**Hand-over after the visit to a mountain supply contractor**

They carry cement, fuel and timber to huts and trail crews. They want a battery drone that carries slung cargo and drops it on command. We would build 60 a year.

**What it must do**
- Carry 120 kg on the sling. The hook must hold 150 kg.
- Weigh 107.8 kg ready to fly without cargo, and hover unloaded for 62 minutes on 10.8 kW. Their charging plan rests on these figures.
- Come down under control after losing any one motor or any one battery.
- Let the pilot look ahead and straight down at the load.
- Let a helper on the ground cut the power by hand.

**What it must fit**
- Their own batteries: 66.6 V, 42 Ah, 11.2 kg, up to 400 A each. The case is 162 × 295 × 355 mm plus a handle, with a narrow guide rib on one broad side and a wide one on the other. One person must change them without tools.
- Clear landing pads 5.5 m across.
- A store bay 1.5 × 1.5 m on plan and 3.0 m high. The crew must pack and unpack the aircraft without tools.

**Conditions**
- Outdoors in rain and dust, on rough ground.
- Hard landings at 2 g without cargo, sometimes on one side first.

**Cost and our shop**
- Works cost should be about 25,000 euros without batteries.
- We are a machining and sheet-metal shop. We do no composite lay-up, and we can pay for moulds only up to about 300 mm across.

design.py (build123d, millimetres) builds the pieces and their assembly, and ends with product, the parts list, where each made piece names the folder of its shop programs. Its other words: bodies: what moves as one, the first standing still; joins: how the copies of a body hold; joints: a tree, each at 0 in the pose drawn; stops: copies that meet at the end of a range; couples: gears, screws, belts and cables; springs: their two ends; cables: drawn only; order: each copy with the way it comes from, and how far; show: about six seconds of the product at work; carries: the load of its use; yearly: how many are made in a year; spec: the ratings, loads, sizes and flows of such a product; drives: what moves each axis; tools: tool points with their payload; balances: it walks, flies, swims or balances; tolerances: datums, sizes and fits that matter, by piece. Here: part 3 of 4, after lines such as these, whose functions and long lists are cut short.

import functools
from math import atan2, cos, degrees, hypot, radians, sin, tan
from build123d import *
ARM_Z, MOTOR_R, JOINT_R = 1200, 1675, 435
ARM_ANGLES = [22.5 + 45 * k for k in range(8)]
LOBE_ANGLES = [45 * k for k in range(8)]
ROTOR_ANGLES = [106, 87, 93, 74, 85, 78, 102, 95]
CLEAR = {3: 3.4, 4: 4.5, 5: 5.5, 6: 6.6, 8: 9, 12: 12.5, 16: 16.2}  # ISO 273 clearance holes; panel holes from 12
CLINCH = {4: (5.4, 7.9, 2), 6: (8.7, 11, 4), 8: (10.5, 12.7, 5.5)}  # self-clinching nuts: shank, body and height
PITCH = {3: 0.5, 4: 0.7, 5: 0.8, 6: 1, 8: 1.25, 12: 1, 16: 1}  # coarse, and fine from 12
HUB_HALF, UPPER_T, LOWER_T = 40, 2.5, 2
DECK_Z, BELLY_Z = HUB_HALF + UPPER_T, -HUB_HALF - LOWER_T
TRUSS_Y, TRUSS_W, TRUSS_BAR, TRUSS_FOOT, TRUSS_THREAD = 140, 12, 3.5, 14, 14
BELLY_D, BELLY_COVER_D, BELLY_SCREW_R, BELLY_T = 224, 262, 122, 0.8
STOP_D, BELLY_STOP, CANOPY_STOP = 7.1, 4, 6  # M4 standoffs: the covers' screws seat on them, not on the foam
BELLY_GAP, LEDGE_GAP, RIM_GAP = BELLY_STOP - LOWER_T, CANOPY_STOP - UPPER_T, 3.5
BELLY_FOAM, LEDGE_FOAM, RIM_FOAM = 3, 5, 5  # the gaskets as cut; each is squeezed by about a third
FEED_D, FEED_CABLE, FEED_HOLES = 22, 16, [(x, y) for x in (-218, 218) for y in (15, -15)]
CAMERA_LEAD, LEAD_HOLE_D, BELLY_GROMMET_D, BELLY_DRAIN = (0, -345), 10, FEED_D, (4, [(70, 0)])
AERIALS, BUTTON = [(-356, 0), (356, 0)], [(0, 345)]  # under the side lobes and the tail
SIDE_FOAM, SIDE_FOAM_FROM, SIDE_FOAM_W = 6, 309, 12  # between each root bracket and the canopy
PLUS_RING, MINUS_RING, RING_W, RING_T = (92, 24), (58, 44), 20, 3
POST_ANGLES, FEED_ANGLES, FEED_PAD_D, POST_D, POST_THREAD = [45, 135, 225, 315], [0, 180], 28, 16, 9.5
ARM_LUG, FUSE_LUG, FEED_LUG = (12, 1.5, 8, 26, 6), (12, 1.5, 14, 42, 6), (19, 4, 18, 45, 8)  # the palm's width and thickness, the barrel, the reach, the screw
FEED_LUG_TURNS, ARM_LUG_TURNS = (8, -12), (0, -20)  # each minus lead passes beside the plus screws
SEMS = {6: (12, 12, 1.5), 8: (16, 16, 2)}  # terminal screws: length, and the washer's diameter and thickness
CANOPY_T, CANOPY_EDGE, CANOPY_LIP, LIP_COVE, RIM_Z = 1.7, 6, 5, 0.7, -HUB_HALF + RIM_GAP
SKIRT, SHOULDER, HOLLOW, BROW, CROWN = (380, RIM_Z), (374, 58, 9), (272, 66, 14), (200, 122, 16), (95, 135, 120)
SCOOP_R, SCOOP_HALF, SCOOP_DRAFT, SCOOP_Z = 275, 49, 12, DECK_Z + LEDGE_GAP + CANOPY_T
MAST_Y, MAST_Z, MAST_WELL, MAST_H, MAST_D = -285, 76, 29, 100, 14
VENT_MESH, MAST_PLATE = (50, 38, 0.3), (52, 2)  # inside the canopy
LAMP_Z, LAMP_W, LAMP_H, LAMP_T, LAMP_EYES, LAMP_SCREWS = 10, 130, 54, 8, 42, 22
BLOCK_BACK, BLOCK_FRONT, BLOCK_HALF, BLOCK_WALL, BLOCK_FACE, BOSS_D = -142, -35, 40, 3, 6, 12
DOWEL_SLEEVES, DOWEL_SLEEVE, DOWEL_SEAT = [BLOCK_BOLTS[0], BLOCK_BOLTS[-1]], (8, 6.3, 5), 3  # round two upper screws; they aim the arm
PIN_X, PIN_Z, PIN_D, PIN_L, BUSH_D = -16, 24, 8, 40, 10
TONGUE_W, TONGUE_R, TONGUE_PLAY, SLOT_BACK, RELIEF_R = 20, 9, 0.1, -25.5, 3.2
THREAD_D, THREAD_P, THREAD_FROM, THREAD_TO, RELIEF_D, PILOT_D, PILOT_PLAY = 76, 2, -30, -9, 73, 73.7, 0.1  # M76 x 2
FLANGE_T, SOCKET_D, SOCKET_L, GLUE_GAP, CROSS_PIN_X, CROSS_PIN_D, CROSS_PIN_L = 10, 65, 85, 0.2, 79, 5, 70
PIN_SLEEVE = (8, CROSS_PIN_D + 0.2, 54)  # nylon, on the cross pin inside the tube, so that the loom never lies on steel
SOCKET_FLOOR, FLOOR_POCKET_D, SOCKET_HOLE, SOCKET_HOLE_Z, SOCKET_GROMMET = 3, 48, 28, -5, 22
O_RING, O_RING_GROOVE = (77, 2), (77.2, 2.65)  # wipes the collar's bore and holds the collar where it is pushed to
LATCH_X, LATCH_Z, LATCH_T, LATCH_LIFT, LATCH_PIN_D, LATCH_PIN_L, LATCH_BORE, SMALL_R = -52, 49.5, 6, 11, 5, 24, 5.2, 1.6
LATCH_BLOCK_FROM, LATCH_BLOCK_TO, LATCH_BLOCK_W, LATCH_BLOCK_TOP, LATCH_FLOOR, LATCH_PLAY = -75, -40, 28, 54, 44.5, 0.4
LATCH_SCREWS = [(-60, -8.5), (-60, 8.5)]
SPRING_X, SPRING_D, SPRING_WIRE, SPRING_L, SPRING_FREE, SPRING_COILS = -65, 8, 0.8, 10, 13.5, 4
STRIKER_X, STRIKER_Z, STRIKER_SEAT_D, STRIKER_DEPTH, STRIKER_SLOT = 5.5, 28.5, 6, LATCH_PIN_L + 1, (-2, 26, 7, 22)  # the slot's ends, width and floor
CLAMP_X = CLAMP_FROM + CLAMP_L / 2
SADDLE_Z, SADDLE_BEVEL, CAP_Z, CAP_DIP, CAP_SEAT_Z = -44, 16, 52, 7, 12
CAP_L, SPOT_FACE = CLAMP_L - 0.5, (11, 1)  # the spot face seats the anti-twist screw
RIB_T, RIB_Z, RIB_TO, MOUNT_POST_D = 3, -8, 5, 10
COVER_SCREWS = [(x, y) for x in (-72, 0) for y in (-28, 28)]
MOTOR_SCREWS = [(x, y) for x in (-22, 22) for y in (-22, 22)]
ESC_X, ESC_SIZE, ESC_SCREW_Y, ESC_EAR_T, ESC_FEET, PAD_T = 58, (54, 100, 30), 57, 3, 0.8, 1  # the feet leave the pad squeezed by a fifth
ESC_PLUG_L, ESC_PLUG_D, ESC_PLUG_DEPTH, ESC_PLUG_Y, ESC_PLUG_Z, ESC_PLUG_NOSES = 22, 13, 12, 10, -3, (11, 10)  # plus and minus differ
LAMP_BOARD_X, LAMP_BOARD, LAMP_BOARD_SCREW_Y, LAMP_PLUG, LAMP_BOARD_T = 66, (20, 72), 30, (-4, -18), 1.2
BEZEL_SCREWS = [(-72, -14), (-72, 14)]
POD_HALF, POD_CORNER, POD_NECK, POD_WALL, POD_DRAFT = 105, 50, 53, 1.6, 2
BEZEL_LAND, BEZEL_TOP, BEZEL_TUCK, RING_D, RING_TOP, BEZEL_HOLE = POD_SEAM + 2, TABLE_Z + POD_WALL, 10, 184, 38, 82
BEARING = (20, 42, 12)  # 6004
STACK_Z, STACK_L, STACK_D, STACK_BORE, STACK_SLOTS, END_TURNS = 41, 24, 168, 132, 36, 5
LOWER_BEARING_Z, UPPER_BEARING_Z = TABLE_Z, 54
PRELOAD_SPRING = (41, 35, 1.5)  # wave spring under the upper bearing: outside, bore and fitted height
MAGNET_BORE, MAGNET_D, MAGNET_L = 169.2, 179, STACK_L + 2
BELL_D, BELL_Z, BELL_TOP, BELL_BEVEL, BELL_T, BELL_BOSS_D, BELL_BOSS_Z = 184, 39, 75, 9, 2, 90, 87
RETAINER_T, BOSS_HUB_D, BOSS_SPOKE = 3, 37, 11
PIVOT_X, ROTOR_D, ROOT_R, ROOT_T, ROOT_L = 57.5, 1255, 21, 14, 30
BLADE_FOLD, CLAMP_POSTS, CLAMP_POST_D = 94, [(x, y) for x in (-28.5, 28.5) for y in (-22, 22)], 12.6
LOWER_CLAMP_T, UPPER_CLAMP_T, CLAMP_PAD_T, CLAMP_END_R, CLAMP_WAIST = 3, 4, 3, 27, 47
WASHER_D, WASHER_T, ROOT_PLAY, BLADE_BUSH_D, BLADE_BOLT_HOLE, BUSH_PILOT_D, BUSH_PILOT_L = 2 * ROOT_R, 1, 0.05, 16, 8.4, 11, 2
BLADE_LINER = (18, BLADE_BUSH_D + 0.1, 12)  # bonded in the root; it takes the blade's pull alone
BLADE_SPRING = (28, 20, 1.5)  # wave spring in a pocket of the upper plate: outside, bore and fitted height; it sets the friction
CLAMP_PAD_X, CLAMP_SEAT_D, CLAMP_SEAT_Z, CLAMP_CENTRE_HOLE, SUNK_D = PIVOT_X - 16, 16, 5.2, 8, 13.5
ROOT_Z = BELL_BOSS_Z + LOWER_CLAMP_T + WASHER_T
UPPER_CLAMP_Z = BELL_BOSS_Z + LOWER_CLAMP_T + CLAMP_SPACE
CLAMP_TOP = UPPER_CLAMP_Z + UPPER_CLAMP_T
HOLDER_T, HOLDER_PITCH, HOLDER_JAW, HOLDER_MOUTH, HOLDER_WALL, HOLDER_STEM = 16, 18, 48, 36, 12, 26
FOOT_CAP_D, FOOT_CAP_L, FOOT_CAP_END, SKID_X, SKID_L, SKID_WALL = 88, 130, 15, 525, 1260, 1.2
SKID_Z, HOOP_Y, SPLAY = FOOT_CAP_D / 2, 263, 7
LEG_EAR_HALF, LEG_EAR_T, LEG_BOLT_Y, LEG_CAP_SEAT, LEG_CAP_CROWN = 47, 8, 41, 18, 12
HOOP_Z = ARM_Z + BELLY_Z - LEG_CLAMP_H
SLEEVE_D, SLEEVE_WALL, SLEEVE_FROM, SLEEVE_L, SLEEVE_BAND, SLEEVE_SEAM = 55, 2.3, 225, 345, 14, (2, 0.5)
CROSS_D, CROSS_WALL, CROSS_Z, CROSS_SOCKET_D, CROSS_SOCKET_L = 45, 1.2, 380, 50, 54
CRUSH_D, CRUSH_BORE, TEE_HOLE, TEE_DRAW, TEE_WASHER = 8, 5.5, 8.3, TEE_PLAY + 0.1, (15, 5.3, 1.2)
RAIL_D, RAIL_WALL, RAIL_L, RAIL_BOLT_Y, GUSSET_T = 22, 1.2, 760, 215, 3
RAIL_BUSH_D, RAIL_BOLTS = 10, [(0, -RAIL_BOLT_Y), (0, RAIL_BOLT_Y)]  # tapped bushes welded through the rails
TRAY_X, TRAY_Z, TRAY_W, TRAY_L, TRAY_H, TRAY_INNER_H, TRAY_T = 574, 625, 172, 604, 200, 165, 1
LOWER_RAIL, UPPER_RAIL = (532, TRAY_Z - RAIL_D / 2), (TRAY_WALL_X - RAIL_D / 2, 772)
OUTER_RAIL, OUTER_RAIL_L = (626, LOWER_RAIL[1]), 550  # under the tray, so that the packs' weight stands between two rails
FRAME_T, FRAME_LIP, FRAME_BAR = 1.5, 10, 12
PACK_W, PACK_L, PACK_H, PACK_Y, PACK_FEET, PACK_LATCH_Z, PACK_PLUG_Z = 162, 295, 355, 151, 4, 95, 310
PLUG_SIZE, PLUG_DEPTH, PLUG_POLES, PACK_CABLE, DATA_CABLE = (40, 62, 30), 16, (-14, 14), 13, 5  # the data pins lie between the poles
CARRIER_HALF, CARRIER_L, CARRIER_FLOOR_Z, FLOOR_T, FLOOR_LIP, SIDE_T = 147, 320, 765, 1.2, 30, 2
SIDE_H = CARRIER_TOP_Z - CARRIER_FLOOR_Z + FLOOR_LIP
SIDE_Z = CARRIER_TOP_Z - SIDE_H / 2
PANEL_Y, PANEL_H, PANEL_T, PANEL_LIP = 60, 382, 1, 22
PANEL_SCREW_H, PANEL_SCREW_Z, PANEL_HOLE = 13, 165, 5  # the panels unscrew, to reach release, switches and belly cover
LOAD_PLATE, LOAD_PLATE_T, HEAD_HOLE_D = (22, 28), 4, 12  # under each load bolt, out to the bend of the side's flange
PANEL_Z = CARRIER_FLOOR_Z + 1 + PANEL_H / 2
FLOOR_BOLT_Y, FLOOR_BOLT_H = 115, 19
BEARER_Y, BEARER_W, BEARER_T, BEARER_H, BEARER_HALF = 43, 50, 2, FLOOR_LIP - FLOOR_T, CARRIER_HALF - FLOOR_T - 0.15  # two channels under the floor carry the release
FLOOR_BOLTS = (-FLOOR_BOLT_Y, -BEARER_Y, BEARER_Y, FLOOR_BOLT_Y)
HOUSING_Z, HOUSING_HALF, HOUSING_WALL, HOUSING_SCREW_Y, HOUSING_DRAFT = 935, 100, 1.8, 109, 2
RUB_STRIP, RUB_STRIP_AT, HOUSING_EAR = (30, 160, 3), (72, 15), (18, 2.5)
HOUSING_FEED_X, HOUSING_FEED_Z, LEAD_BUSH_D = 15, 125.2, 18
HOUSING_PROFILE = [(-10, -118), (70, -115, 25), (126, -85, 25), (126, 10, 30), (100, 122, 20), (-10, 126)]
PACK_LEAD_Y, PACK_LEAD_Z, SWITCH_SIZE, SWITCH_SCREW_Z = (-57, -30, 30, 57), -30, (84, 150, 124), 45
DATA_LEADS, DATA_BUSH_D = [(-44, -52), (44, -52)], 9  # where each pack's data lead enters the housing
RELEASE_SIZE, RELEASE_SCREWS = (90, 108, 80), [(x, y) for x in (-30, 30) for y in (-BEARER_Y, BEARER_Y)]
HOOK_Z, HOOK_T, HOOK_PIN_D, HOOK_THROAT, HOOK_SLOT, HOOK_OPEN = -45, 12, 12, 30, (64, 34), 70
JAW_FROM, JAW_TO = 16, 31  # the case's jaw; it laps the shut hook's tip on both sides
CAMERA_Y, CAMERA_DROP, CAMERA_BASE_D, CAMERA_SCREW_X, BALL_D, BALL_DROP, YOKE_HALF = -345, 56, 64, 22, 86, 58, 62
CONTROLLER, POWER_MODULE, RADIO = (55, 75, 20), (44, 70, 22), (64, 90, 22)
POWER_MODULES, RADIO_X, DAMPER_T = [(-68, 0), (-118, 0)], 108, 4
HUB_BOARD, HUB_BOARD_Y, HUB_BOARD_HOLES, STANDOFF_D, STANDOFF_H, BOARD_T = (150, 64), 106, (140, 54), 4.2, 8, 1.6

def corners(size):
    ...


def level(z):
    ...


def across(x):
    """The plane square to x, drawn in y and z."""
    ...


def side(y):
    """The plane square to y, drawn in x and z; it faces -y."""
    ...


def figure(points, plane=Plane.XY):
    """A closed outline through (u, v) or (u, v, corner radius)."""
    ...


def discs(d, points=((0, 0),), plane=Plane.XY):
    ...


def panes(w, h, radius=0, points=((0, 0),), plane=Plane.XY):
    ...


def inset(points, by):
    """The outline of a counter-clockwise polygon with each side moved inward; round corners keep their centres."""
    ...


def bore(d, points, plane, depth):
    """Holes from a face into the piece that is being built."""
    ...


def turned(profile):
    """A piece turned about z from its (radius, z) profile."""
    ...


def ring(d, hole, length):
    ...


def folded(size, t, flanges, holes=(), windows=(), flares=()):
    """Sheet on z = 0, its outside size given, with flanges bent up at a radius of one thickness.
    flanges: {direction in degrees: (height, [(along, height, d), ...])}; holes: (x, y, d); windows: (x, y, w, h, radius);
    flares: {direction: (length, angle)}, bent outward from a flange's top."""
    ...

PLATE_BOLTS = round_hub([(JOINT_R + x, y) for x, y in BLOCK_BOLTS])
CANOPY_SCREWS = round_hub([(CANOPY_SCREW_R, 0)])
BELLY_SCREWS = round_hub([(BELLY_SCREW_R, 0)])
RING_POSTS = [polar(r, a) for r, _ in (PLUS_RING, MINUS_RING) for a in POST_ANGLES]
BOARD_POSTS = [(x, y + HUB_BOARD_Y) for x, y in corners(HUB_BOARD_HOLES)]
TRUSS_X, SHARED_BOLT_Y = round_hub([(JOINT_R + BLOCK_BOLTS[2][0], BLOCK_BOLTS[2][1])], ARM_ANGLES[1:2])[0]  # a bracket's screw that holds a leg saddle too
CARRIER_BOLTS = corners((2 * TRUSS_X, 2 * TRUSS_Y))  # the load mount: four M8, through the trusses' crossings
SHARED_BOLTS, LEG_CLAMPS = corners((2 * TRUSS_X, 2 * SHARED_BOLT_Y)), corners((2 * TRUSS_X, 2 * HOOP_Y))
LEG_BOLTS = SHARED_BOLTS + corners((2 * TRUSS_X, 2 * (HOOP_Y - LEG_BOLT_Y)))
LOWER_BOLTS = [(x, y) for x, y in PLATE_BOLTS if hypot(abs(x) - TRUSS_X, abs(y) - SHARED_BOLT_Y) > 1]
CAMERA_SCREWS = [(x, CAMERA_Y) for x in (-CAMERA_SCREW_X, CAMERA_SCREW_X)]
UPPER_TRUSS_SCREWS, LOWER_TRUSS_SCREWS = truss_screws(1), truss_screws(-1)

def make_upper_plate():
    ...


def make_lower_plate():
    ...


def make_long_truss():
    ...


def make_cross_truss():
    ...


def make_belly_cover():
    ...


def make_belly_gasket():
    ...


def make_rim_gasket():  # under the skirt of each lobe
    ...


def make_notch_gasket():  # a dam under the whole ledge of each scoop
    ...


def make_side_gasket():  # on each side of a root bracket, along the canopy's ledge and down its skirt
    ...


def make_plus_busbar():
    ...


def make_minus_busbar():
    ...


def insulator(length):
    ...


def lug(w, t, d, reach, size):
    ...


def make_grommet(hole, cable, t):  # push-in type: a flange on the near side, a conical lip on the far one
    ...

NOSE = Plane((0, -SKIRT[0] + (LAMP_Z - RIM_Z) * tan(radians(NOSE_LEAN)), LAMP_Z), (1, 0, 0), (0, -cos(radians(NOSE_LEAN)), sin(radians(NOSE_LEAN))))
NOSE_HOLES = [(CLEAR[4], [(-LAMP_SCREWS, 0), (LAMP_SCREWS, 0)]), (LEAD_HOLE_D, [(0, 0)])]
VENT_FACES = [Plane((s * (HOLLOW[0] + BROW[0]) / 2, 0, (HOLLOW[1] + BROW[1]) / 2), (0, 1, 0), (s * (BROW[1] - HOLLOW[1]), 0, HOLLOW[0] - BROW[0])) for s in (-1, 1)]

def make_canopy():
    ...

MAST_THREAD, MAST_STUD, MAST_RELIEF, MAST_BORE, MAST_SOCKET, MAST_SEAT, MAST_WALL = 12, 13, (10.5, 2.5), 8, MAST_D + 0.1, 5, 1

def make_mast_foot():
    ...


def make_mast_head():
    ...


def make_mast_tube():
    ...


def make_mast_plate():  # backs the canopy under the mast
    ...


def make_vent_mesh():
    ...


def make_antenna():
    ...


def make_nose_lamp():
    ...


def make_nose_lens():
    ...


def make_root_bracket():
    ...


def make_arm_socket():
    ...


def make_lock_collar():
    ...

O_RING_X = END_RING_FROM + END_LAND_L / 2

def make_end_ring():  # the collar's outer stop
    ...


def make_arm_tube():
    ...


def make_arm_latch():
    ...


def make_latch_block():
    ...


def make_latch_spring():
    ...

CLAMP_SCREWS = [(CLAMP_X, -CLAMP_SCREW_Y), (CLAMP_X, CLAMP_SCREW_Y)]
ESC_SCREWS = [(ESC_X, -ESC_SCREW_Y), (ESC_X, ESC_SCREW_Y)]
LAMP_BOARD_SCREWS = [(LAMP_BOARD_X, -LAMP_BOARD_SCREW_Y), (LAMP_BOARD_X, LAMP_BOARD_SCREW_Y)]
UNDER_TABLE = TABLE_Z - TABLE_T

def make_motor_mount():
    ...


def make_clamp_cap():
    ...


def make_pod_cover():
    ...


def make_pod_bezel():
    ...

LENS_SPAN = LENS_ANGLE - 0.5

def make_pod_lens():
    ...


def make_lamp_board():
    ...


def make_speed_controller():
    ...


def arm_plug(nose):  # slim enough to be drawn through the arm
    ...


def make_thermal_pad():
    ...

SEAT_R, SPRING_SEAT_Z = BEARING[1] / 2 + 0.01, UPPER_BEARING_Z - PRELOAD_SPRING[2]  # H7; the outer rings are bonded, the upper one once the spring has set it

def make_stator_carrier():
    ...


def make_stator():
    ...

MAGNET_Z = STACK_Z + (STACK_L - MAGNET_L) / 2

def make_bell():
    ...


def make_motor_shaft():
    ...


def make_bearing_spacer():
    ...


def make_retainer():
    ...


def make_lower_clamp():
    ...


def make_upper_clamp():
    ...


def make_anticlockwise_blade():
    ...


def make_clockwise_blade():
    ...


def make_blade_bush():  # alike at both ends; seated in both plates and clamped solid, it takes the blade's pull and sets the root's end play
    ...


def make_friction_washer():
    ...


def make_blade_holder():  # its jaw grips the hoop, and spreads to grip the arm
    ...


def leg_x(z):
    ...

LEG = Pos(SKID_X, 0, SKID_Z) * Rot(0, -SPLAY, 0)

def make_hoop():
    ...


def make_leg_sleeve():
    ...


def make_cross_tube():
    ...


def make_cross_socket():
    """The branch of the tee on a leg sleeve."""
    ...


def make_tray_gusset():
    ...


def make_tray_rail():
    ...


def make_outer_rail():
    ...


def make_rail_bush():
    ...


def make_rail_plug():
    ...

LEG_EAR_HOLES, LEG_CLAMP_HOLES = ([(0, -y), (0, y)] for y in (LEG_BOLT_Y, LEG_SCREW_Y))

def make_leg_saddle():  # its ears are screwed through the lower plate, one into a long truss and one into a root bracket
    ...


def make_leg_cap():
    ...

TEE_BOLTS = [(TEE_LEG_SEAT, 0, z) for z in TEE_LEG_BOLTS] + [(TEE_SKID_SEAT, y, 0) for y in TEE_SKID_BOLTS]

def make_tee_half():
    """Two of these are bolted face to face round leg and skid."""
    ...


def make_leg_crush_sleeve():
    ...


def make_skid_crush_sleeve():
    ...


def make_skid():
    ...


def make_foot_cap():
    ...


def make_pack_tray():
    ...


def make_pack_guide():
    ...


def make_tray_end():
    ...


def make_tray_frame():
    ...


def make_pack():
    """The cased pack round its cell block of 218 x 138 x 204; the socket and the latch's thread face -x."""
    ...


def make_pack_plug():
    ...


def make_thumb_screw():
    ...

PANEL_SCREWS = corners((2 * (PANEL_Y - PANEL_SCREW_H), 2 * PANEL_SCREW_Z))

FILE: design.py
SIDE = dict(size=(CARRIER_L, SIDE_H), t=SIDE_T,
            flanges={90: (38, [(s * y, TRUSS_X - CARRIER_HALF, d) for y, d in ((TRUSS_Y, CLEAR[8]), (TRUSS_Y / 2, HEAD_HOLE_D)) for s in (-1, 1)]), 0: (24, []), 180: (24, [])},
            holes=[(y, CARRIER_FLOOR_Z - FLOOR_BOLT_H - SIDE_Z, CLEAR[6]) for y in FLOOR_BOLTS]
            + [(y, PANEL_Z - SIDE_Z + z, PANEL_HOLE) for y, z in PANEL_SCREWS]
            + [(s * HOUSING_SCREW_Y, HOUSING_Z - SIDE_Z, CLEAR[4]) for s in (-1, 1)] + [(0, HOUSING_Z - SIDE_Z + s * SWITCH_SCREW_Z, CLEAR[4]) for s in (-1, 1)],
            windows=[(0, HOUSING_Z - SIDE_Z + z, w, h, 10) for z, w, h in ((0, 130, 60), (-82, 130, 44), (88, 130, 54))])
FLOOR = dict(size=(2 * CARRIER_HALF, CARRIER_L), t=FLOOR_T,
             flanges={a: (FLOOR_LIP, [(y, FLOOR_BOLT_H, CLEAR[6]) for y in FLOOR_BOLTS if a % 180 == 0]) for a in (0, 180, 90, 270)},
             holes=[(x, y, CLEAR[8]) for x, y in RELEASE_SCREWS], windows=[(0, 0, *HOOK_SLOT, 3)])
BEARER = dict(size=(2 * BEARER_HALF, BEARER_W), t=BEARER_T, holes=[(x, 0, CLEAR[8]) for x, _ in RELEASE_SCREWS[::2]],
              flanges={a: (BEARER_H, [] if a % 180 else [(0, FLOOR_BOLT_H - FLOOR_T, CLEAR[6])]) for a in (90, 270, 0, 180)})
PANEL = dict(size=(2 * CARRIER_HALF, PANEL_H), t=PANEL_T, flanges={a: (PANEL_LIP, [(s * PANEL_SCREW_Z, PANEL_SCREW_H, CLINCH[4][0]) for s in (-1, 1)]) for a in (0, 180)})


def make_carrier_side():
    return folded(**SIDE)


def make_carrier_floor():
    return folded(**FLOOR)


def make_release_bearer():
    return folded(**BEARER)


def make_carrier_panel():
    return folded(**PANEL)


def make_load_plate():
    with BuildPart() as plate:
        extrude(panes(*LOAD_PLATE, 2), amount=LOAD_PLATE_T)
        bore(CLEAR[8], [(0, 0)], level(LOAD_PLATE_T), LOAD_PLATE_T)
    return plate.part


HOUSING_SIDES = [Plane((0, s * HOUSING_HALF, 0), (cos(radians(HOUSING_DRAFT)), -s * sin(radians(HOUSING_DRAFT)), 0), (sin(radians(HOUSING_DRAFT)), s * cos(radians(HOUSING_DRAFT)), 0)) for s in (-1, 1)]
HOUSING_SCREWS = [(-HOUSING_SCREW_Y, 0), (HOUSING_SCREW_Y, 0)]
HOUSING_FACE = HOUSING_PROFILE[2][0]
HOUSING_FEEDS = [(HOUSING_FEED_X, y) for _, y in FEED_HOLES[2:]]


@functools.cache
def housing_body(under):
    """The switch housing as a solid, that far under its skin."""
    with BuildPart() as body:
        extrude(figure(inset(HOUSING_PROFILE, under), Plane.XZ), amount=HOUSING_HALF + 5, both=True)
        for face in HOUSING_SIDES:
            split(bisect_by=face.offset(-under), keep=Keep.BOTTOM)
        fillet([e for e in body.edges() if abs(e.center().Y) > HOUSING_HALF / 2 and e.center().X > 0], 14 - under)
        split(bisect_by=Plane.YZ)
    return body.part


def feed_notches():
    """Open to the rim, so that the housing slides on and off with the feeds wired."""
    with BuildPart() as notches:
        extrude(panes(2 * HOUSING_FEED_X + FEED_D, FEED_D, FEED_D / 2, [(0, y) for _, y in HOUSING_FEEDS], level(HOUSING_FEED_Z)), amount=5, both=True)
    return notches.part


def make_switch_housing():
    w, t = HOUSING_EAR
    notches = feed_notches()
    with BuildPart() as shell:
        add(housing_body(0))
        extrude(panes(2 * HOUSING_SCREW_Y + w, w, w / 2, plane=across(0)), amount=t)
        add([housing_body(HOUSING_WALL), notches], mode=Mode.SUBTRACT)
        bore(CLEAR[4], HOUSING_SCREWS, across(t), t)
        bore(LEAD_BUSH_D, [(y, PACK_LEAD_Z) for y in PACK_LEAD_Y], across(130), 10)
        bore(DATA_BUSH_D, DATA_LEADS, across(130), 10)
    return shell.part


def make_rub_strip():
    with BuildPart() as strip:
        extrude(panes(*RUB_STRIP[:2], 4), amount=RUB_STRIP[2])
    return strip.part


def make_power_switch():
    depth, w, h = SWITCH_SIZE
    with BuildPart() as switch:
        extrude(panes(w, h, 8, plane=across(0)), amount=depth)
        extrude(discs(4, [(0, -SWITCH_SCREW_Z), (0, SWITCH_SCREW_Z)], across(0)), amount=9, mode=Mode.SUBTRACT)
    return switch.part


def make_release_case():
    w, l, h = RELEASE_SIZE
    with BuildPart() as case:
        extrude(panes(w, l, 8), amount=h)
        extrude(figure([(-29, 0), (-18, HOOK_Z - 13, 12), (JAW_FROM, HOOK_Z - 13, 3), (JAW_FROM, HOOK_Z - HOOK_THROAT - 2, 3), (JAW_TO, HOOK_Z - HOOK_THROAT - 2, 6),
                        (JAW_TO, 0)], Plane.XZ), amount=HOOK_SLOT[1] / 2 - 2, both=True)
        extrude(panes(w, HOOK_T + 0.4, plane=level(-8)), amount=-h, mode=Mode.SUBTRACT)
        extrude(discs(HOOK_PIN_D, [(0, HOOK_Z)], Plane.XZ), amount=HOOK_T / 2 + 0.2, both=True)
        bore(8, RELEASE_SCREWS, level(16), 16)
    return case.part

def make_release_hook():
    with BuildPart() as hook:
        extrude(figure([(13, 13, 11), (-20, 13, 12), (-30, -16, 16), (-24, -HOOK_THROAT - 14, 16), (22, -HOOK_THROAT - 14, 12), (30, -HOOK_THROAT + 6, 2), (20, -HOOK_THROAT + 7, 2),
                        (12, -HOOK_THROAT, 6), (-12, -HOOK_THROAT, 6), (-12, -14, 6), (13, -13, 10)], Plane.XZ), amount=HOOK_T / 2, both=True)
        extrude(discs(HOOK_PIN_D + 0.1, plane=Plane.XZ), amount=HOOK_T, both=True, mode=Mode.SUBTRACT)
    return hook.part


# ================================================================ Camera and avionics

def make_camera_base():
    r = CAMERA_BASE_D / 2
    with BuildPart() as base:
        revolve(figure([(0, 0), (r, 0), (r, -12), (r - 8, -16), (r - 8, -26), (r - 2, -30), (r - 2, -CAMERA_DROP), (6.05, -CAMERA_DROP), (6.05, 12 - CAMERA_DROP), (0, 12 - CAMERA_DROP)], Plane.XZ), Axis.Z)
        bore(4, [(x, 0) for x, _ in CAMERA_SCREWS], Plane.XY, 9)
    return base.part


def make_camera_yoke():
    inner = BALL_D / 2 + 1
    with BuildPart() as yoke:
        half = [(YOKE_HALF, -BALL_DROP), (YOKE_HALF, -0.2, 14)]
        inside = [(inner, -11, 6), (inner, -BALL_DROP)]
        extrude(figure(half + [(-x, z, *r) for x, z, *r in half[::-1] + inside[::-1]] + inside, Plane.XZ), amount=16, both=True)
        for x in (-YOKE_HALF, inner):
            extrude(discs(44, [(0, -BALL_DROP)], across(x)), amount=YOKE_HALF - inner)
        extrude(panes(8, 14, 4, [(s * (YOKE_HALF + inner) / 2, -26) for s in (-1, 1)], Plane.XZ), amount=YOKE_HALF, both=True, mode=Mode.SUBTRACT)
        extrude(discs(12, plane=level(-1)), amount=12)
        for x in (-inner, inner - 10):
            extrude(discs(12, [(0, -BALL_DROP)], across(x)), amount=10)
    return yoke.part


def make_camera_ball():
    r = BALL_D / 2
    with BuildPart() as ball:
        Sphere(r)
        revolve(figure([(0, 0), (31, 0), (31, -r + 4), (28, -r), (21, -r), (19, -r + 5), (0, -r + 5)]), Axis.Y)
        extrude(discs(38, plane=side(-r + 5)), amount=10, mode=Mode.SUBTRACT)
        extrude(discs(9, plane=level(2 - r)), amount=-7, taper=12)
        for x in (-r, r - 9.2):
            extrude(discs(12.1, plane=across(x)), amount=9.2, mode=Mode.SUBTRACT)
    return ball.part


def make_camera_lens():
    return turned([(0, 0), (19, 0), (19, 1), (9, 4, 25), (0, 4)])


def module(size, fan=0):
    with BuildPart() as case:
        extrude(panes(*size[:2], 4), amount=size[2])
        chamfer(case.edges().group_by(Axis.Z)[-1], 1.5)
        if fan:
            extrude(panes(fan, fan, 4, plane=level(size[2])), amount=10)
            bore(fan - 3, [(0, 0)], level(size[2] + 10), 8)
            extrude(discs(fan / 2, plane=level(size[2])), amount=9)
    return case.part


def make_aerial():
    return turned([(0, -10), (6, -10), (6, 0), (9, 0), (9, 14), (6.5, 20), (5, 105, 4), (0, 105)])


def make_stop_button():  # 16 mm panel type
    return turned([(0, -28), (7.5, -28), (7.5, -12), (8, -12), (8, 0), (11, 0), (11, 5), (6, 5), (6, 11), (14.5, 11), (14.5, 18, 3), (0, 20)])


def make_damping_pad():
    with BuildPart() as pad:
        extrude(panes(CONTROLLER[0] - 5, CONTROLLER[1] - 5, 4), amount=DAMPER_T)
    return pad.part


def make_hub_board():
    with BuildPart() as board:
        extrude(panes(*HUB_BOARD, 3), amount=BOARD_T)
        bore(3.2, corners(HUB_BOARD_HOLES), level(BOARD_T), BOARD_T)
    return board.part


# ================================================================ Standard parts

def screw(kind, d, length):
    """A screw with its bearing face at the origin (a countersunk one: its top) and its shank down."""
    r = d / 2
    head_r, head_h, key = {"cap": (0.75 * d + 0.5, d, {5: 4, 6: 5, 8: 6}.get(d, 3)), "sunk": (1.12 * d, 0, 4),
                           "button": ({3: 2.85, 4: 3.8, 5: 4.75, 6: 5.25, 8: 7}.get(d), 0.55 * d, {3: 2, 4: 2.5, 5: 3, 6: 4, 8: 5}.get(d))}[kind]
    head = {"cap": [(r, 0), (head_r, 0), (head_r, 0.9 * head_h), (0.9 * head_r, head_h)], "sunk": [(r, r - head_r), (head_r, 0)]}.get(
        kind, [(r, 0), (head_r, 0), (head_r, 0.15 * head_h), (0.85 * head_r, 0.5 * head_h), (0.45 * head_r, head_h)])
    with BuildPart() as piece:
        revolve(figure([(0, -length), (0.8 * r, -length), (r, 0.2 * r - length), *head, (0, head_h)], Plane.XZ), Axis.Z)
        with BuildSketch(level(head_h)):
            RegularPolygon(key / 2, 6, major_radius=False)
        extrude(amount=-0.35 * d, mode=Mode.SUBTRACT)
    return piece.part


def nut(d, flats, height, collar=0):
    with BuildPart() as piece:
        with BuildSketch():
            RegularPolygon(flats / 2, 6, major_radius=False)
        extrude(amount=height)
        if collar:
            extrude(discs(0.92 * flats, plane=level(height)), amount=collar)
        bore(d, [(0, 0)], level(height + collar), height + collar)
    return piece.part


def dowel(d, length):
    return turned([(0, 0), (0.4 * d, 0), (d / 2, d / 10), (d / 2, length - d / 10), (0.4 * d, length), (0, length)])


def clinch_nut(d):
    shank, body, height = CLINCH[d]
    return turned([(d / 2, -0.9), (shank / 2, -0.9), (shank / 2, 0), (body / 2, 0), (body / 2, height), (d / 2, height)])


def sems_screw(size):
    """A button head screw over its captive conical washer, which bears at the origin."""
    length, d, t = SEMS[size]
    body = screw("button", size, length)
    with BuildPart() as piece:
        extrude(discs(d), amount=t)
        with Locations((0, 0, t)):
            add(body)
    return piece.part


def o_ring(hole, cord):
    with BuildPart() as piece:
        Torus((hole + cord) / 2, cord / 2)
    return piece.part


# ================================================================ Places

UP, DOWN = Location(), Rot(180, 0, 0)
TO_X, FROM_X, TO_Y, FROM_Y = Rot(0, 90, 0), Rot(0, -90, 0), Rot(-90, 0, 0), Rot(90, 0, 0)
HUB = Pos(0, 0, ARM_Z)
SIDES = [Rot(0, 0, 0), Rot(0, 0, 180)]
ARMS = [HUB * Rot(0, 0, a) for a in ARM_ANGLES]
ROOTS = [arm * Pos(JOINT_R, 0, 0) for arm in ARMS]
PODS = [arm * Pos(MOTOR_R, 0, 0) for arm in ARMS]
ROTORS = [pod * Rot(0, 0, a) for pod, a in zip(PODS, ROTOR_ANGLES)]
BLADES = [rotor * turn * Pos(PIVOT_X, 0, 0) for rotor in ROTORS for turn in SIDES]
LEGS = [turn * Pos(0, y, 0) * LEG for turn in SIDES for y in (-HOOP_Y, HOOP_Y)]
RAILS = [turn * Pos(x, 0, z) * way for turn in SIDES for (x, z), way in ((LOWER_RAIL, UP), (UPPER_RAIL, TO_X))]
OUTER_RAILS = [turn * Pos(OUTER_RAIL[0], 0, OUTER_RAIL[1]) for turn in SIDES]
TRAYS = [turn * Pos(TRAY_X, 0, TRAY_Z) for turn in SIDES]
PACKS = [tray * Pos(0, y, TRAY_T) for tray in TRAYS for y in (-PACK_Y, PACK_Y)]
HOUSINGS = [turn * Pos(CARRIER_HALF + SIDE_T, 0, HOUSING_Z) for turn in SIDES]
RINGS = [HUB * Pos(0, 0, HUB_HALF - drop - RING_T) for _, drop in (PLUS_RING, MINUS_RING)]
TERMINALS, FEEDS = ([[place * Rot(0, 0, a) * Pos(r, 0, 0) * Rot(0, 0, turn) for a in angles] for place, (r, _), turn in zip(RINGS, (PLUS_RING, MINUS_RING), turns)]
                    for angles, turns in ((ARM_ANGLES, ARM_LUG_TURNS), (FEED_ANGLES, FEED_LUG_TURNS)))
PANELS = [turn * Pos(0, -PANEL_Y, PANEL_Z) for turn in SIDES]
RELEASE = Pos(0, 0, CARRIER_FLOOR_Z)
CAMERA = HUB * Pos(0, CAMERA_Y, BELLY_Z)
YOKE = CAMERA * Pos(0, 0, -CAMERA_DROP)
BALL = YOKE * Pos(0, 0, -BALL_DROP)
MAST = HUB * Pos(0, MAST_Y, MAST_Z)
LAMP = HUB * NOSE.location


def at(places, points, z, way=UP):
    """Each of the points at height z in each of the places."""
    return [place * Pos(x, y, z) * way for place in places for x, y in points]


def copies(piece, places):
    return [place * piece for place in places]


CENTRE = [(0, 0)]

if __name__ == "__main__":
    assembly = Compound(children=[
        HUB * Pos(0, 0, HUB_HALF) * make_upper_plate(),  # Upper plate-1
        HUB * Pos(0, 0, BELLY_Z) * make_lower_plate(),  # Lower plate-1
        *copies(make_root_bracket(), ROOTS),  # Root bracket
        *copies(ring(*DOWEL_SLEEVE), at(ROOTS, DOWEL_SLEEVES, HUB_HALF - DOWEL_SEAT)),  # Dowel sleeve
        *copies(screw("button", 6, 14), at([HUB], PLATE_BOLTS, DECK_Z) + at([HUB], LOWER_BOLTS, BELLY_Z, DOWN)),  # Bracket screw, thread lock
        *copies(make_long_truss(), [HUB * turn * Pos(TRUSS_X, 0, 0) * Rot(0, 0, 90) * FROM_Y for turn in SIDES]),  # Long truss
        *copies(make_cross_truss(), [HUB * turn * Pos(0, TRUSS_Y, 0) * FROM_Y for turn in SIDES]),  # Cross truss
        *copies(screw("button", 6, 14), at([HUB], UPPER_TRUSS_SCREWS, DECK_Z) + at([HUB], LOWER_TRUSS_SCREWS, BELLY_Z, DOWN)),  # Truss screw, thread lock
        *copies(make_latch_block(), ROOTS),  # Latch block
        *copies(make_arm_latch(), ROOTS),  # Arm latch
        *copies(make_latch_spring(), at(ROOTS, [(SPRING_X, 0)], LATCH_BLOCK_TOP - SPRING_L)),  # Latch spring
        *copies(dowel(LATCH_PIN_D, LATCH_PIN_L), at(ROOTS, [(LATCH_X, -LATCH_PIN_L / 2)], LATCH_Z, TO_Y)),  # Latch pin
        *copies(screw("button", 6, 14), at(ROOTS, LATCH_SCREWS, HUB_HALF, DOWN)),  # Block screw, thread lock
        RINGS[0] * make_plus_busbar(),  # Plus busbar-1
        RINGS[1] * make_minus_busbar(),  # Minus busbar-1
        *copies(insulator(PLUS_RING[1]), at(RINGS[:1], RING_POSTS[:4], RING_T)),  # Short insulator
        *copies(insulator(MINUS_RING[1]), at(RINGS[1:], RING_POSTS[4:], RING_T)),  # Long insulator
        *copies(sems_screw(6), at([HUB], RING_POSTS, DECK_Z) + at(RINGS[:1], RING_POSTS[:4], 0, DOWN) + at(RINGS[1:], RING_POSTS[4:], 0, DOWN)),  # Insulator screw
        *copies(clinch_nut(6), at(TERMINALS[0] + TERMINALS[1], CENTRE, RING_T)),  # Terminal nut
        *copies(clinch_nut(8), at(FEEDS[0] + FEEDS[1], CENTRE, RING_T)),  # Feed nut
        *copies(lug(*FUSE_LUG), TERMINALS[0]),  # Arm fuse
        *copies(lug(*ARM_LUG), TERMINALS[1]),  # Cable lug
        *copies(lug(*FEED_LUG), FEEDS[0] + FEEDS[1]),  # Feed lug
        *copies(sems_screw(6), at(TERMINALS[0] + TERMINALS[1], CENTRE, -ARM_LUG[1], DOWN)),  # Terminal screw
        *copies(sems_screw(8), at(FEEDS[0] + FEEDS[1], CENTRE, -FEED_LUG[1], DOWN)),  # Feed screw
        *copies(make_grommet(FEED_D, FEED_CABLE + 0.2, LOWER_T), at([HUB], FEED_HOLES, BELLY_Z) + at(HOUSINGS, HOUSING_FEEDS, HOUSING_FEED_Z, DOWN)),  # Feed grommet
        *copies(make_aerial(), at([HUB], AERIALS, BELLY_Z, DOWN)),  # Radio aerial
        *copies(nut(12, 18, 6), at([HUB], AERIALS, -HUB_HALF)),  # Aerial nut, thread lock
        *copies(make_stop_button(), at([HUB], BUTTON, BELLY_Z, DOWN)),  # Stop button
        *copies(nut(16, 19, 4), at([HUB], BUTTON, -HUB_HALF)),  # Button nut
        *copies(ring(STOP_D, 4, BELLY_STOP), at([HUB], BELLY_SCREWS, -HUB_HALF, DOWN)),  # Belly standoff
        HUB * Pos(0, 0, BELLY_Z - (BELLY_GAP + BELLY_FOAM) / 2) * make_belly_gasket(),  # Belly gasket-1
        HUB * Pos(0, 0, BELLY_Z - BELLY_GAP - BELLY_T) * make_belly_cover(),  # Belly cover-1
        HUB * Pos(0, 0, BELLY_Z - BELLY_GAP - BELLY_T) * make_grommet(BELLY_GROMMET_D, FEED_CABLE + 0.2, BELLY_T),  # Belly grommet-1
        *copies(screw("button", 4, 6), at([HUB], BELLY_SCREWS, BELLY_Z - BELLY_GAP - BELLY_T, DOWN)),  # Belly screw, locking patch
        HUB * Pos(0, 0, DECK_Z) * make_damping_pad(),  # Damping pad-1
        HUB * Pos(0, 0, DECK_Z + DAMPER_T) * module(CONTROLLER),  # Flight controller-1
        *copies(module(POWER_MODULE), at([HUB], POWER_MODULES, DECK_Z)),  # Power module
        HUB * Pos(RADIO_X, 0, DECK_Z) * module(RADIO, fan=40),  # Radio-1
        *copies(ring(STANDOFF_D, 3, STANDOFF_H), at([HUB], BOARD_POSTS, HUB_HALF)),  # Standoff
        HUB * Pos(0, HUB_BOARD_Y, HUB_HALF + STANDOFF_H) * make_hub_board(),  # Hub board-1
        *copies(screw("button", 3, 6), at([HUB], BOARD_POSTS, HUB_HALF + STANDOFF_H + BOARD_T)),  # Board screw, locking patch
        *copies(make_rim_gasket(), [HUB * Rot(0, 0, a) * Pos(SKIRT[0] - 3, 0, -HUB_HALF) for a in LOBE_ANGLES]),  # Rim gasket
        *copies(ring(STOP_D, 4, CANOPY_STOP), at([HUB], CANOPY_SCREWS, HUB_HALF)),  # Canopy standoff
        *copies(make_notch_gasket(), at(ARMS, [(SCOOP_R, 0)], DECK_Z)),  # Notch gasket
        *copies(make_side_gasket(), at(ARMS, [(0, -BLOCK_HALF), (0, BLOCK_HALF + SIDE_FOAM)], 0, FROM_Y)),  # Side gasket
        HUB * make_canopy(),  # Canopy-1
        *copies(make_vent_mesh(), at([HUB * face.location for face in VENT_FACES], CENTRE, -CANOPY_T)),  # Vent mesh
        *copies(screw("button", 4, 8), at([HUB], CANOPY_SCREWS, SCOOP_Z)),  # Canopy screw, locking patch
        MAST * make_mast_foot(),  # Mast foot-1
        MAST * Pos(0, 0, MAST_SEAT) * make_mast_tube(),  # Mast tube-1
        MAST * Pos(0, 0, MAST_H) * DOWN * make_mast_head(),  # Mast head-1
        MAST * Pos(0, 0, -CANOPY_T) * DOWN * make_mast_plate(),  # Mast plate-1
        MAST * Pos(0, 0, -CANOPY_T - MAST_PLATE[1]) * DOWN * nut(MAST_THREAD, 18, 6),  # Mast nut, locking patch-1
        MAST * Pos(0, 0, MAST_H) * make_antenna(),  # Antenna-1
        LAMP * make_nose_lamp(),  # Nose lamp-1
        *copies(make_nose_lens(), at([LAMP], [(-LAMP_EYES, 0), (LAMP_EYES, 0)], LAMP_T - 3)),  # Nose lens
        *copies(screw("button", 4, 6), at([LAMP], NOSE_HOLES[0][1], -CANOPY_T, DOWN)),  # Nose screw, locking patch
        CAMERA * make_camera_base(),  # Camera base-1
        YOKE * make_camera_yoke(),  # Camera yoke-1
        BALL * make_camera_ball(),  # Camera ball-1
        BALL * Pos(0, 5 - BALL_D / 2, 0) * FROM_Y * make_camera_lens(),  # Camera lens-1
        *copies(screw("button", 4, 8), at([HUB], CAMERA_SCREWS, -HUB_HALF)),  # Camera screw, thread lock
        *copies(make_carrier_side(), [turn * Plane((CARRIER_HALF, 0, SIDE_Z), (0, 1, 0), (1, 0, 0)).location for turn in SIDES]),  # Carrier side
        RELEASE * DOWN * make_carrier_floor(),  # Carrier floor-1
        *copies(make_release_bearer(), at([RELEASE], [(0, -BEARER_Y), (0, BEARER_Y)], -FLOOR_T, DOWN)),  # Release bearer
        *copies(screw("button", 6, 16), at(SIDES, [(CARRIER_HALF + SIDE_T, y) for y in FLOOR_BOLTS], CARRIER_FLOOR_Z - FLOOR_BOLT_H, TO_X)),  # Floor bolt
        *copies(nut(6, 10, 5.2, 1.8), at(SIDES, [(BEARER_HALF - BEARER_T if abs(y) == BEARER_Y else CARRIER_HALF - FLOOR_T, y) for y in FLOOR_BOLTS], CARRIER_FLOOR_Z - FLOOR_BOLT_H, FROM_X)),  # Floor nut
        *copies(make_carrier_panel(), at(PANELS, CENTRE, 0, TO_Y)),  # Carrier panel
        *copies(clinch_nut(4), [panel * Pos(s * (CARRIER_HALF - PANEL_T), PANEL_SCREW_H, z) * way for panel in PANELS for s, way in ((1, FROM_X), (-1, TO_X)) for z in (-PANEL_SCREW_Z, PANEL_SCREW_Z)]),  # Panel nut
        *copies(screw("button", 4, 6), [turn * Pos(CARRIER_HALF + SIDE_T, y, PANEL_Z + z) * TO_X for turn in SIDES for y, z in PANEL_SCREWS]),  # Panel screw, locking patch
        *copies(make_load_plate(), at([HUB], CARRIER_BOLTS, BELLY_Z - SIDE_T, DOWN)),  # Load plate
        *copies(screw("cap", 8, 110), at([HUB], CARRIER_BOLTS, BELLY_Z - SIDE_T - LOAD_PLATE_T, DOWN)),  # Carrier bolt
        *copies(nut(8, 13, 6.8, 2.4), at([HUB], CARRIER_BOLTS, DECK_Z)),  # Carrier nut
        RELEASE * make_release_case(),  # Release case-1
        RELEASE * Pos(0, 0, HOOK_Z) * make_release_hook(),  # Release hook-1
        *copies(screw("button", 8, 16), at([RELEASE], RELEASE_SCREWS, -FLOOR_T - BEARER_T, DOWN)),  # Release screw, thread lock
        *copies(make_power_switch(), HOUSINGS),  # Power switch
        *copies(screw("button", 4, 8), [place * Pos(-SIDE_T, 0, s * SWITCH_SCREW_Z) * FROM_X for place in HOUSINGS for s in (-1, 1)]),  # Switch screw, thread lock
        *copies(make_switch_housing(), HOUSINGS),  # Switch housing
        *copies(make_grommet(LEAD_BUSH_D, PACK_CABLE + 0.1, HOUSING_WALL), at(HOUSINGS, [(HOUSING_FACE, y) for y in PACK_LEAD_Y], PACK_LEAD_Z, FROM_X)),  # Lead bush
        *copies(make_grommet(DATA_BUSH_D, DATA_CABLE + 0.1, HOUSING_WALL), [place * Pos(HOUSING_FACE, y, z) * FROM_X for place in HOUSINGS for y, z in DATA_LEADS]),  # Data bush
        *copies(make_rub_strip(), [place * Pos(0, 0, RUB_STRIP_AT[1]) * face.location * Pos(RUB_STRIP_AT[0], 0, 0) for place in HOUSINGS for face in HOUSING_SIDES]),  # Rub strip
        *copies(screw("cap", 4, 10), at(HOUSINGS, [(HOUSING_EAR[1], y) for y, _ in HOUSING_SCREWS], 0, TO_X)),  # Housing screw
        *copies(nut(4, 7, 3.2, 1.8), at(HOUSINGS, [(-SIDE_T, y) for y, _ in HOUSING_SCREWS], 0, FROM_X)),  # Housing nut
        *copies(make_hoop(), [Pos(0, y, 0) for y in (-HOOP_Y, HOOP_Y)]),  # Hoop
        *copies(make_leg_sleeve(), at(LEGS, CENTRE, SLEEVE_FROM)),  # Leg sleeve
        *copies(make_cross_tube(), [Pos(0, y, CROSS_Z) for y in (-HOOP_Y, HOOP_Y)]),  # Cross tube
        *copies(make_cross_socket(), at(SIDES, [(leg_x(CROSS_Z) - CROSS_SOCKET_L, y) for y in (-HOOP_Y, HOOP_Y)], CROSS_Z, TO_X * SIDES[1])),  # Cross socket
        *copies(make_tray_gusset(), at(SIDES, [(0, y + GUSSET_T / 2) for y in (-HOOP_Y, HOOP_Y)], 0, FROM_Y)),  # Tray gusset
        *copies(make_tray_rail(), RAILS),  # Tray rail
        *copies(make_outer_rail(), OUTER_RAILS),  # Outer rail
        *copies(make_rail_bush(), at(RAILS + OUTER_RAILS, RAIL_BOLTS, -RAIL_D / 2)),  # Rail bush
        *copies(make_rail_plug(), [rail * turn * Pos(0, length / 2, 0) * TO_Y for rails, length in ((RAILS, RAIL_L), (OUTER_RAILS, OUTER_RAIL_L)) for rail in rails for turn in SIDES]),  # Rail plug
        *copies(make_leg_saddle(), at([UP], LEG_CLAMPS, HOOP_Z)),  # Leg saddle
        *copies(screw("cap", 6, 20), at([HUB], LEG_BOLTS, BELLY_Z - LEG_EAR_T, DOWN)),  # Saddle screw, thread lock
        *copies(make_leg_cap(), at([UP], LEG_CLAMPS, HOOP_Z, DOWN)),  # Leg cap
        *copies(screw("cap", 5, 30), at(at([UP], LEG_CLAMPS, HOOP_Z), LEG_CLAMP_HOLES, -LEG_CAP_SEAT, DOWN)),  # Leg screw, thread lock
        *copies(make_tee_half(), [leg * turn for turn in SIDES for leg in LEGS]),  # Tee half
        *copies(make_skid(), [turn * LEG for turn in SIDES]),  # Skid
        *copies(make_leg_crush_sleeve(), [leg * Pos(x, y, z) * FROM_X * Pos(0, 0, TEE_DRAW / 2) for leg in LEGS for x, y, z in TEE_BOLTS[:2]]),  # Leg crush sleeve
        *copies(make_skid_crush_sleeve(), [leg * Pos(x, y, z) * FROM_X * Pos(0, 0, TEE_DRAW / 2) for leg in LEGS for x, y, z in TEE_BOLTS[2:]]),  # Skid crush sleeve
        *copies(ring(*TEE_WASHER), [leg * turn * Pos(*bolt) * TO_X for turn in SIDES for leg in LEGS for bolt in TEE_BOLTS]),  # Tee washer
        *copies(screw("cap", 5, 70), [leg * Pos(x + TEE_WASHER[2], y, z) * TO_X for leg in LEGS for x, y, z in TEE_BOLTS[:2]]),  # Short tee bolt
        *copies(screw("cap", 5, 80), [leg * Pos(x + TEE_WASHER[2], y, z) * TO_X for leg in LEGS for x, y, z in TEE_BOLTS[2:]]),  # Long tee bolt
        *copies(nut(5, 8, 4.7, 1.5), [leg * Pos(-x - TEE_WASHER[2], y, z) * FROM_X for leg in LEGS for x, y, z in TEE_BOLTS]),  # Tee nut
        *copies(make_foot_cap(), [turn * Pos(SKID_X, s * SKID_L / 2, SKID_Z) * way for turn in SIDES for s, way in ((-1, FROM_Y), (1, TO_Y))]),  # Foot cap
        *copies(make_blade_holder(), at([UP], [(HOLDER_PITCH * (k - 3.5) - HOLDER_T / 2, HOOP_Y) for k in range(8)], HOOP_Z, TO_X * Rot(0, 0, -90))),  # Blade holder
        *copies(make_pack_tray(), TRAYS),  # Pack tray
        *copies(make_pack_guide(), at(TRAYS, [(TRAY_T - TRAY_W / 2, y) for y in (-PACK_Y, PACK_Y)], 0, Rot(0, 0, 90) * FROM_Y)),  # Pack guide
        *copies(make_tray_end(), at(TRAYS, [(0, -TRAY_L / 2), (0, TRAY_L / 2 + TRAY_T)], 0, FROM_Y)),  # Tray end
        *copies(make_tray_frame(), at(TRAYS, [(0, -TRAY_L / 2 - TRAY_T), (0, TRAY_L / 2 + TRAY_T + FRAME_T)], 0, FROM_Y)),  # Tray frame
        *copies(screw("button", 5, 12), at(RAILS + OUTER_RAILS, RAIL_BOLTS, RAIL_D / 2 + TRAY_T)),  # Tray screw, thread lock
        *copies(make_pack(), PACKS),  # Battery pack
        *copies(make_thumb_screw(), at(PACKS, [(-TRAY_W / 2, 0)], PACK_LATCH_Z, FROM_X)),  # Thumb screw
        *copies(make_pack_plug(), at(PACKS, [(-PACK_W / 2, 0)], PACK_PLUG_Z)),  # Pack plug
        *copies(make_arm_socket(), ROOTS),  # Arm socket
        *copies(ring(BUSH_D, PIN_D + 0.05, TONGUE_W), at(ROOTS, [(PIN_X, -TONGUE_W / 2)], PIN_Z, TO_Y)),  # Hinge bush
        *copies(dowel(PIN_D, PIN_L), at(ROOTS, [(PIN_X, -PIN_L / 2)], PIN_Z, TO_Y)),  # Hinge pin
        *copies(make_lock_collar(), ROOTS),  # Lock collar
        *copies(make_end_ring(), ROOTS),  # End ring
        *copies(o_ring(*O_RING), at(ROOTS, [(O_RING_X, 0)], 0, TO_X)),  # Collar O-ring
        *copies(dowel(LATCH_PIN_D, LATCH_PIN_L), at(ROOTS, [(STRIKER_X, -LATCH_PIN_L / 2)], STRIKER_Z, TO_Y)),  # Striker pin
        *copies(make_grommet(SOCKET_HOLE, SOCKET_GROMMET, SOCKET_FLOOR), at(ROOTS, CENTRE, SOCKET_HOLE_Z, TO_X)),  # Arm grommet
        *copies(make_arm_tube(), ROOTS),  # Arm tube
        *copies(dowel(CROSS_PIN_D, CROSS_PIN_L), at(ROOTS, [(CROSS_PIN_X, -CROSS_PIN_L / 2)], 0, TO_Y)),  # Cross pin
        *copies(ring(*PIN_SLEEVE), at(ROOTS, [(CROSS_PIN_X, -PIN_SLEEVE[2] / 2)], 0, TO_Y)),  # Pin sleeve
        *copies(make_motor_mount(), PODS),  # Motor mount
        *copies(make_clamp_cap(), at(PODS, [(CLAMP_X, 0)], 0)),  # Clamp cap
        *copies(screw("cap", 6, 25), at(PODS, CLAMP_SCREWS, CAP_SEAT_Z)),  # Cap screw, thread lock
        *copies(screw("button", 5, 16), at(PODS, [(CLAMP_X, 0)], SADDLE_Z + SPOT_FACE[1], DOWN)),  # Anti-twist screw, thread lock
        *copies(make_pod_bezel(), PODS),  # Pod bezel
        *copies(make_pod_lens(), at(PODS, CENTRE, BEZEL_TOP, Rot(0, 0, -LENS_SPAN / 2))),  # Pod lens

        *copies(make_lamp_board(), at(PODS, [(LAMP_BOARD_X, 0)], BEZEL_TOP)),  # Lamp board
        *copies(screw("button", 3, 6), at(PODS, BEZEL_SCREWS, BEZEL_TOP) + at(PODS, LAMP_BOARD_SCREWS, BEZEL_TOP + LAMP_BOARD_T)),  # Bezel screw, locking patch
        *copies(make_thermal_pad(), at(PODS, [(ESC_X, 0)], UNDER_TABLE - PAD_T)),  # Thermal pad
        *copies(make_speed_controller(), at(PODS, [(ESC_X, 0)], UNDER_TABLE - ESC_FEET)),  # Speed controller
        *copies(screw("button", 4, 8), at(PODS, ESC_SCREWS, UNDER_TABLE - ESC_FEET - ESC_EAR_T, DOWN)),  # Controller screw, thread lock
        *copies(arm_plug(ESC_PLUG_NOSES[0]), at(PODS, [(ESC_X - ESC_SIZE[0] / 2, ESC_PLUG_Y)], ESC_PLUG_Z, FROM_X)),  # Plus plug
        *copies(arm_plug(ESC_PLUG_NOSES[1]), at(PODS, [(ESC_X - ESC_SIZE[0] / 2, -ESC_PLUG_Y)], ESC_PLUG_Z, FROM_X)),  # Minus plug
        *copies(make_pod_cover(), PODS),  # Pod cover
        *copies(screw("button", 4, 8), at(PODS, COVER_SCREWS, RIB_Z - POD_WALL, DOWN)),  # Cover screw, locking patch
        *copies(make_stator_carrier(), PODS),  # Stator carrier
        *copies(screw("cap", 6, 16), at(PODS, MOTOR_SCREWS, UNDER_TABLE, DOWN)),  # Motor screw, thread lock
        *copies(make_stator(), at(PODS, CENTRE, STACK_Z)),  # Stator
        *copies(ring(BEARING[1], 27.2, BEARING[2]), at(PODS, CENTRE, LOWER_BEARING_Z) + at(PODS, CENTRE, UPPER_BEARING_Z)),  # Bearing outer ring
        *copies(ring(27, BEARING[0], BEARING[2]), at(ROTORS, CENTRE, LOWER_BEARING_Z) + at(ROTORS, CENTRE, UPPER_BEARING_Z)),  # Bearing inner ring
        *copies(ring(*PRELOAD_SPRING), at(PODS, CENTRE, SPRING_SEAT_Z)),  # Bearing wave spring
        *copies(make_bearing_spacer(), at(ROTORS, CENTRE, LOWER_BEARING_Z + BEARING[2])),  # Bearing spacer
        *copies(make_motor_shaft(), ROTORS),  # Motor shaft
        *copies(make_bell(), ROTORS),  # Bell
        *copies(ring(MAGNET_D, MAGNET_BORE, MAGNET_L), at(ROTORS, CENTRE, MAGNET_Z)),  # Magnet ring
        *copies(make_retainer(), at(ROTORS, CENTRE, LOWER_BEARING_Z - RETAINER_T)),  # Retainer
        *copies(screw("button", 8, 16), at(ROTORS, CENTRE, LOWER_BEARING_Z - RETAINER_T, DOWN)),  # Retainer screw, thread lock
        *copies(make_lower_clamp(), at(ROTORS, CENTRE, BELL_BOSS_Z)),  # Lower blade clamp
        *copies(make_upper_clamp(), at(ROTORS, CENTRE, UPPER_CLAMP_Z)),  # Upper blade clamp
        *copies(screw("sunk", 6, 35), at(ROTORS, CLAMP_POSTS, CLAMP_TOP)),  # Clamp screw, thread lock
        *copies(make_blade_bush(), at(BLADES, CENTRE, BELL_BOSS_Z + LOWER_CLAMP_T)),  # Blade bush
        *copies(ring(*BLADE_SPRING), at(BLADES, CENTRE, ROOT_Z + ROOT_T + WASHER_T)),  # Blade wave spring
        *copies(ring(*BLADE_LINER), at(BLADES, CENTRE, ROOT_Z + (ROOT_T - BLADE_LINER[2]) / 2)),  # Blade liner
        *copies(make_friction_washer(), at(BLADES, CENTRE, ROOT_Z - WASHER_T) + at(BLADES, CENTRE, ROOT_Z + ROOT_T)),  # Friction washer
        *copies(screw("button", 8, 40), at(BLADES, CENTRE, UPPER_CLAMP_Z + CLAMP_SEAT_Z)),  # Blade bolt
        *copies(ring(16, 8.4, 1.6), at(BLADES, CENTRE, BELL_BOSS_Z, DOWN)),  # Blade washer
        *copies(nut(8, 13, 6.8, 2.4), at(BLADES, CENTRE, BELL_BOSS_Z - 1.6, DOWN)),  # Blade nut
        *copies(make_clockwise_blade(), at([b for j, b in enumerate(BLADES) if j // 2 % 2 == 0], CENTRE, ROOT_Z)),  # Clockwise blade
        *copies(make_anticlockwise_blade(), at([b for j, b in enumerate(BLADES) if j // 2 % 2], CENTRE, ROOT_Z)),  # Anticlockwise blade
    ])


# ================================================================ The product

AL6061, AL7075, AL5052, STAINLESS = "aluminium 6061-T6", "aluminium 7075-T6", "aluminium 5052-H32", "stainless steel 304"
STAINLESS_420 = "stainless steel 420"
BLACK_ANODISED, DARK_ANODISED = "#1c1c1e anodised", "#38393b anodised"
BLACK, DARK, CARBON, GREY = "#1c1c1e paint", "#38393b paint", "#222224 plastic", "#3c3d3f plastic"
MOTOR = f"frameless outrunner motor kit {STACK_D}x{STACK_L}, 36 slots 42 poles, 66.6 V, 24 N m, sensorless"
CAMERA_UNIT = "two-axis camera gimbal 12 V 8 W, 12 MP, 14x zoom, direct-drive motors with encoders"
RELEASE_UNIT = "cargo release actuator 200 kg with closed throat, 24-80 V 45 W, two supply inputs, worm gear motor with potentiometer"
NOSE_UNIT = "twin LED headlamp 12 V 6 W"


def made(name, material, finish, **more):
    return {name: {"folder": name.lower().replace(" ", "_"), "material": material, "finish": finish, **more}}


def bought(name, what, finish=None, grams=None, **more):
    return {name: {"bought": what, **({"finish": finish} if finish else {}), **({"grams": grams} if grams else {}), **more}}


def thread(d, start, end, male=False):
    return {"male": male, "d": d, "pitch": {**PITCH, THREAD_D: THREAD_P}[d], "from": list(start), "to": list(end)}


def tapped(d, points, z0, z1):
    return [thread(d, (x, y, z0), (x, y, z1)) for x, y in points]


def point(place, x=0, y=0, z=0):
    return [round(v, 3) for v in (place * Pos(x, y, z)).position]


def way(place, x=0, y=0, z=0):
    return [round(v, 6) for v in ((place * Pos(x, y, z)).position - place.position).normalized()]


def each(name, count, k=0, start=0):
    """The k-th set of so many copies of a piece."""
    return [f"{name}-{start + k * count + j + 1}" for j in range(count)]


def put(names, place=UP, direction=(0, 0, 1), travel=40):
    return {"put": [names] if isinstance(names, str) else names, "from": way(place, *direction), "travel": travel}


def first(name):
    return {"put": [name]}


ABOVE, BELOW, OUTSIDE, INSIDE, BEHIND, AHEAD = (0, 0, 1), (0, 0, -1), (1, 0, 0), (-1, 0, 0), (0, 1, 0), (0, -1, 0)

PIECES = [
    made("Upper plate", AL7075, BLACK_ANODISED), made("Lower plate", AL7075, BLACK_ANODISED), made("Long truss", AL7075, BLACK_ANODISED), made("Cross truss", AL7075, BLACK_ANODISED),
    made("Root bracket", AL7075, DARK_ANODISED, threads=[thread(THREAD_D, (THREAD_FROM, 0, 0), (THREAD_TO, 0, 0), True)]),
    made("Latch block", AL7075, DARK_ANODISED), made("Arm latch", STAINLESS_420, "blackened steel"), made("Latch spring", STAINLESS, "stainless steel"),
    made("Plus busbar", "copper", "tin"), made("Minus busbar", "copper", "tin"), made("Side gasket", "foam", "black rubber"),
    made("Belly cover", AL5052, BLACK_ANODISED), made("Belly gasket", "foam", "black rubber"), made("Rim gasket", "foam", "black rubber"),
    made("Notch gasket", "foam", "black rubber"), made("Damping pad", "foam", "black rubber"), made("Hub board", "FR4", "green"),
    made("Canopy", "ASA", "#e6e6e8 plastic"), made("Mast tube", AL6061, "aluminium"), made("Mast plate", AL6061, "aluminium"), made("Load plate", AL6061, BLACK_ANODISED),
    *[made(name, AL6061, "aluminium", threads=[thread(MAST_THREAD, (0, 0, -MAST_RELIEF[1]), (0, 0, -MAST_STUD), True)]) for name in ("Mast foot", "Mast head")],
    made("Carrier side", AL5052, DARK), made("Carrier floor", AL5052, DARK), made("Release bearer", AL5052, DARK), made("Carrier panel", AL5052, "#efeff0 paint"),
    made("Switch housing", "ASA", GREY), made("Rub strip", "ABS", "#505154 plastic"),
    made("Hoop", AL6061, BLACK), made("Leg sleeve", AL6061, BLACK), made("Cross tube", AL6061, BLACK), made("Cross socket", AL6061, BLACK),
    made("Tray gusset", AL6061, BLACK), made("Tray rail", AL6061, BLACK), made("Outer rail", AL6061, BLACK), made("Leg saddle", AL6061, BLACK_ANODISED), made("Leg cap", AL6061, BLACK_ANODISED),
    made("Rail bush", AL6061, BLACK), made("Tee half", "PA6-GF30", "black plastic"), made("Leg crush sleeve", AL7075, BLACK_ANODISED), made("Skid crush sleeve", AL7075, BLACK_ANODISED),
    made("Foot cap", "foam", "#2e2e30 rubber"), made("Blade holder", "foam", "#2e2e30 rubber"), made("Pack tray", AL5052, DARK), made("Pack guide", AL5052, DARK), made("Tray end", AL5052, DARK), made("Tray frame", AL5052, DARK),
    made("Arm socket", AL7075, DARK_ANODISED), made("End ring", "acetal (POM)", "black plastic"),
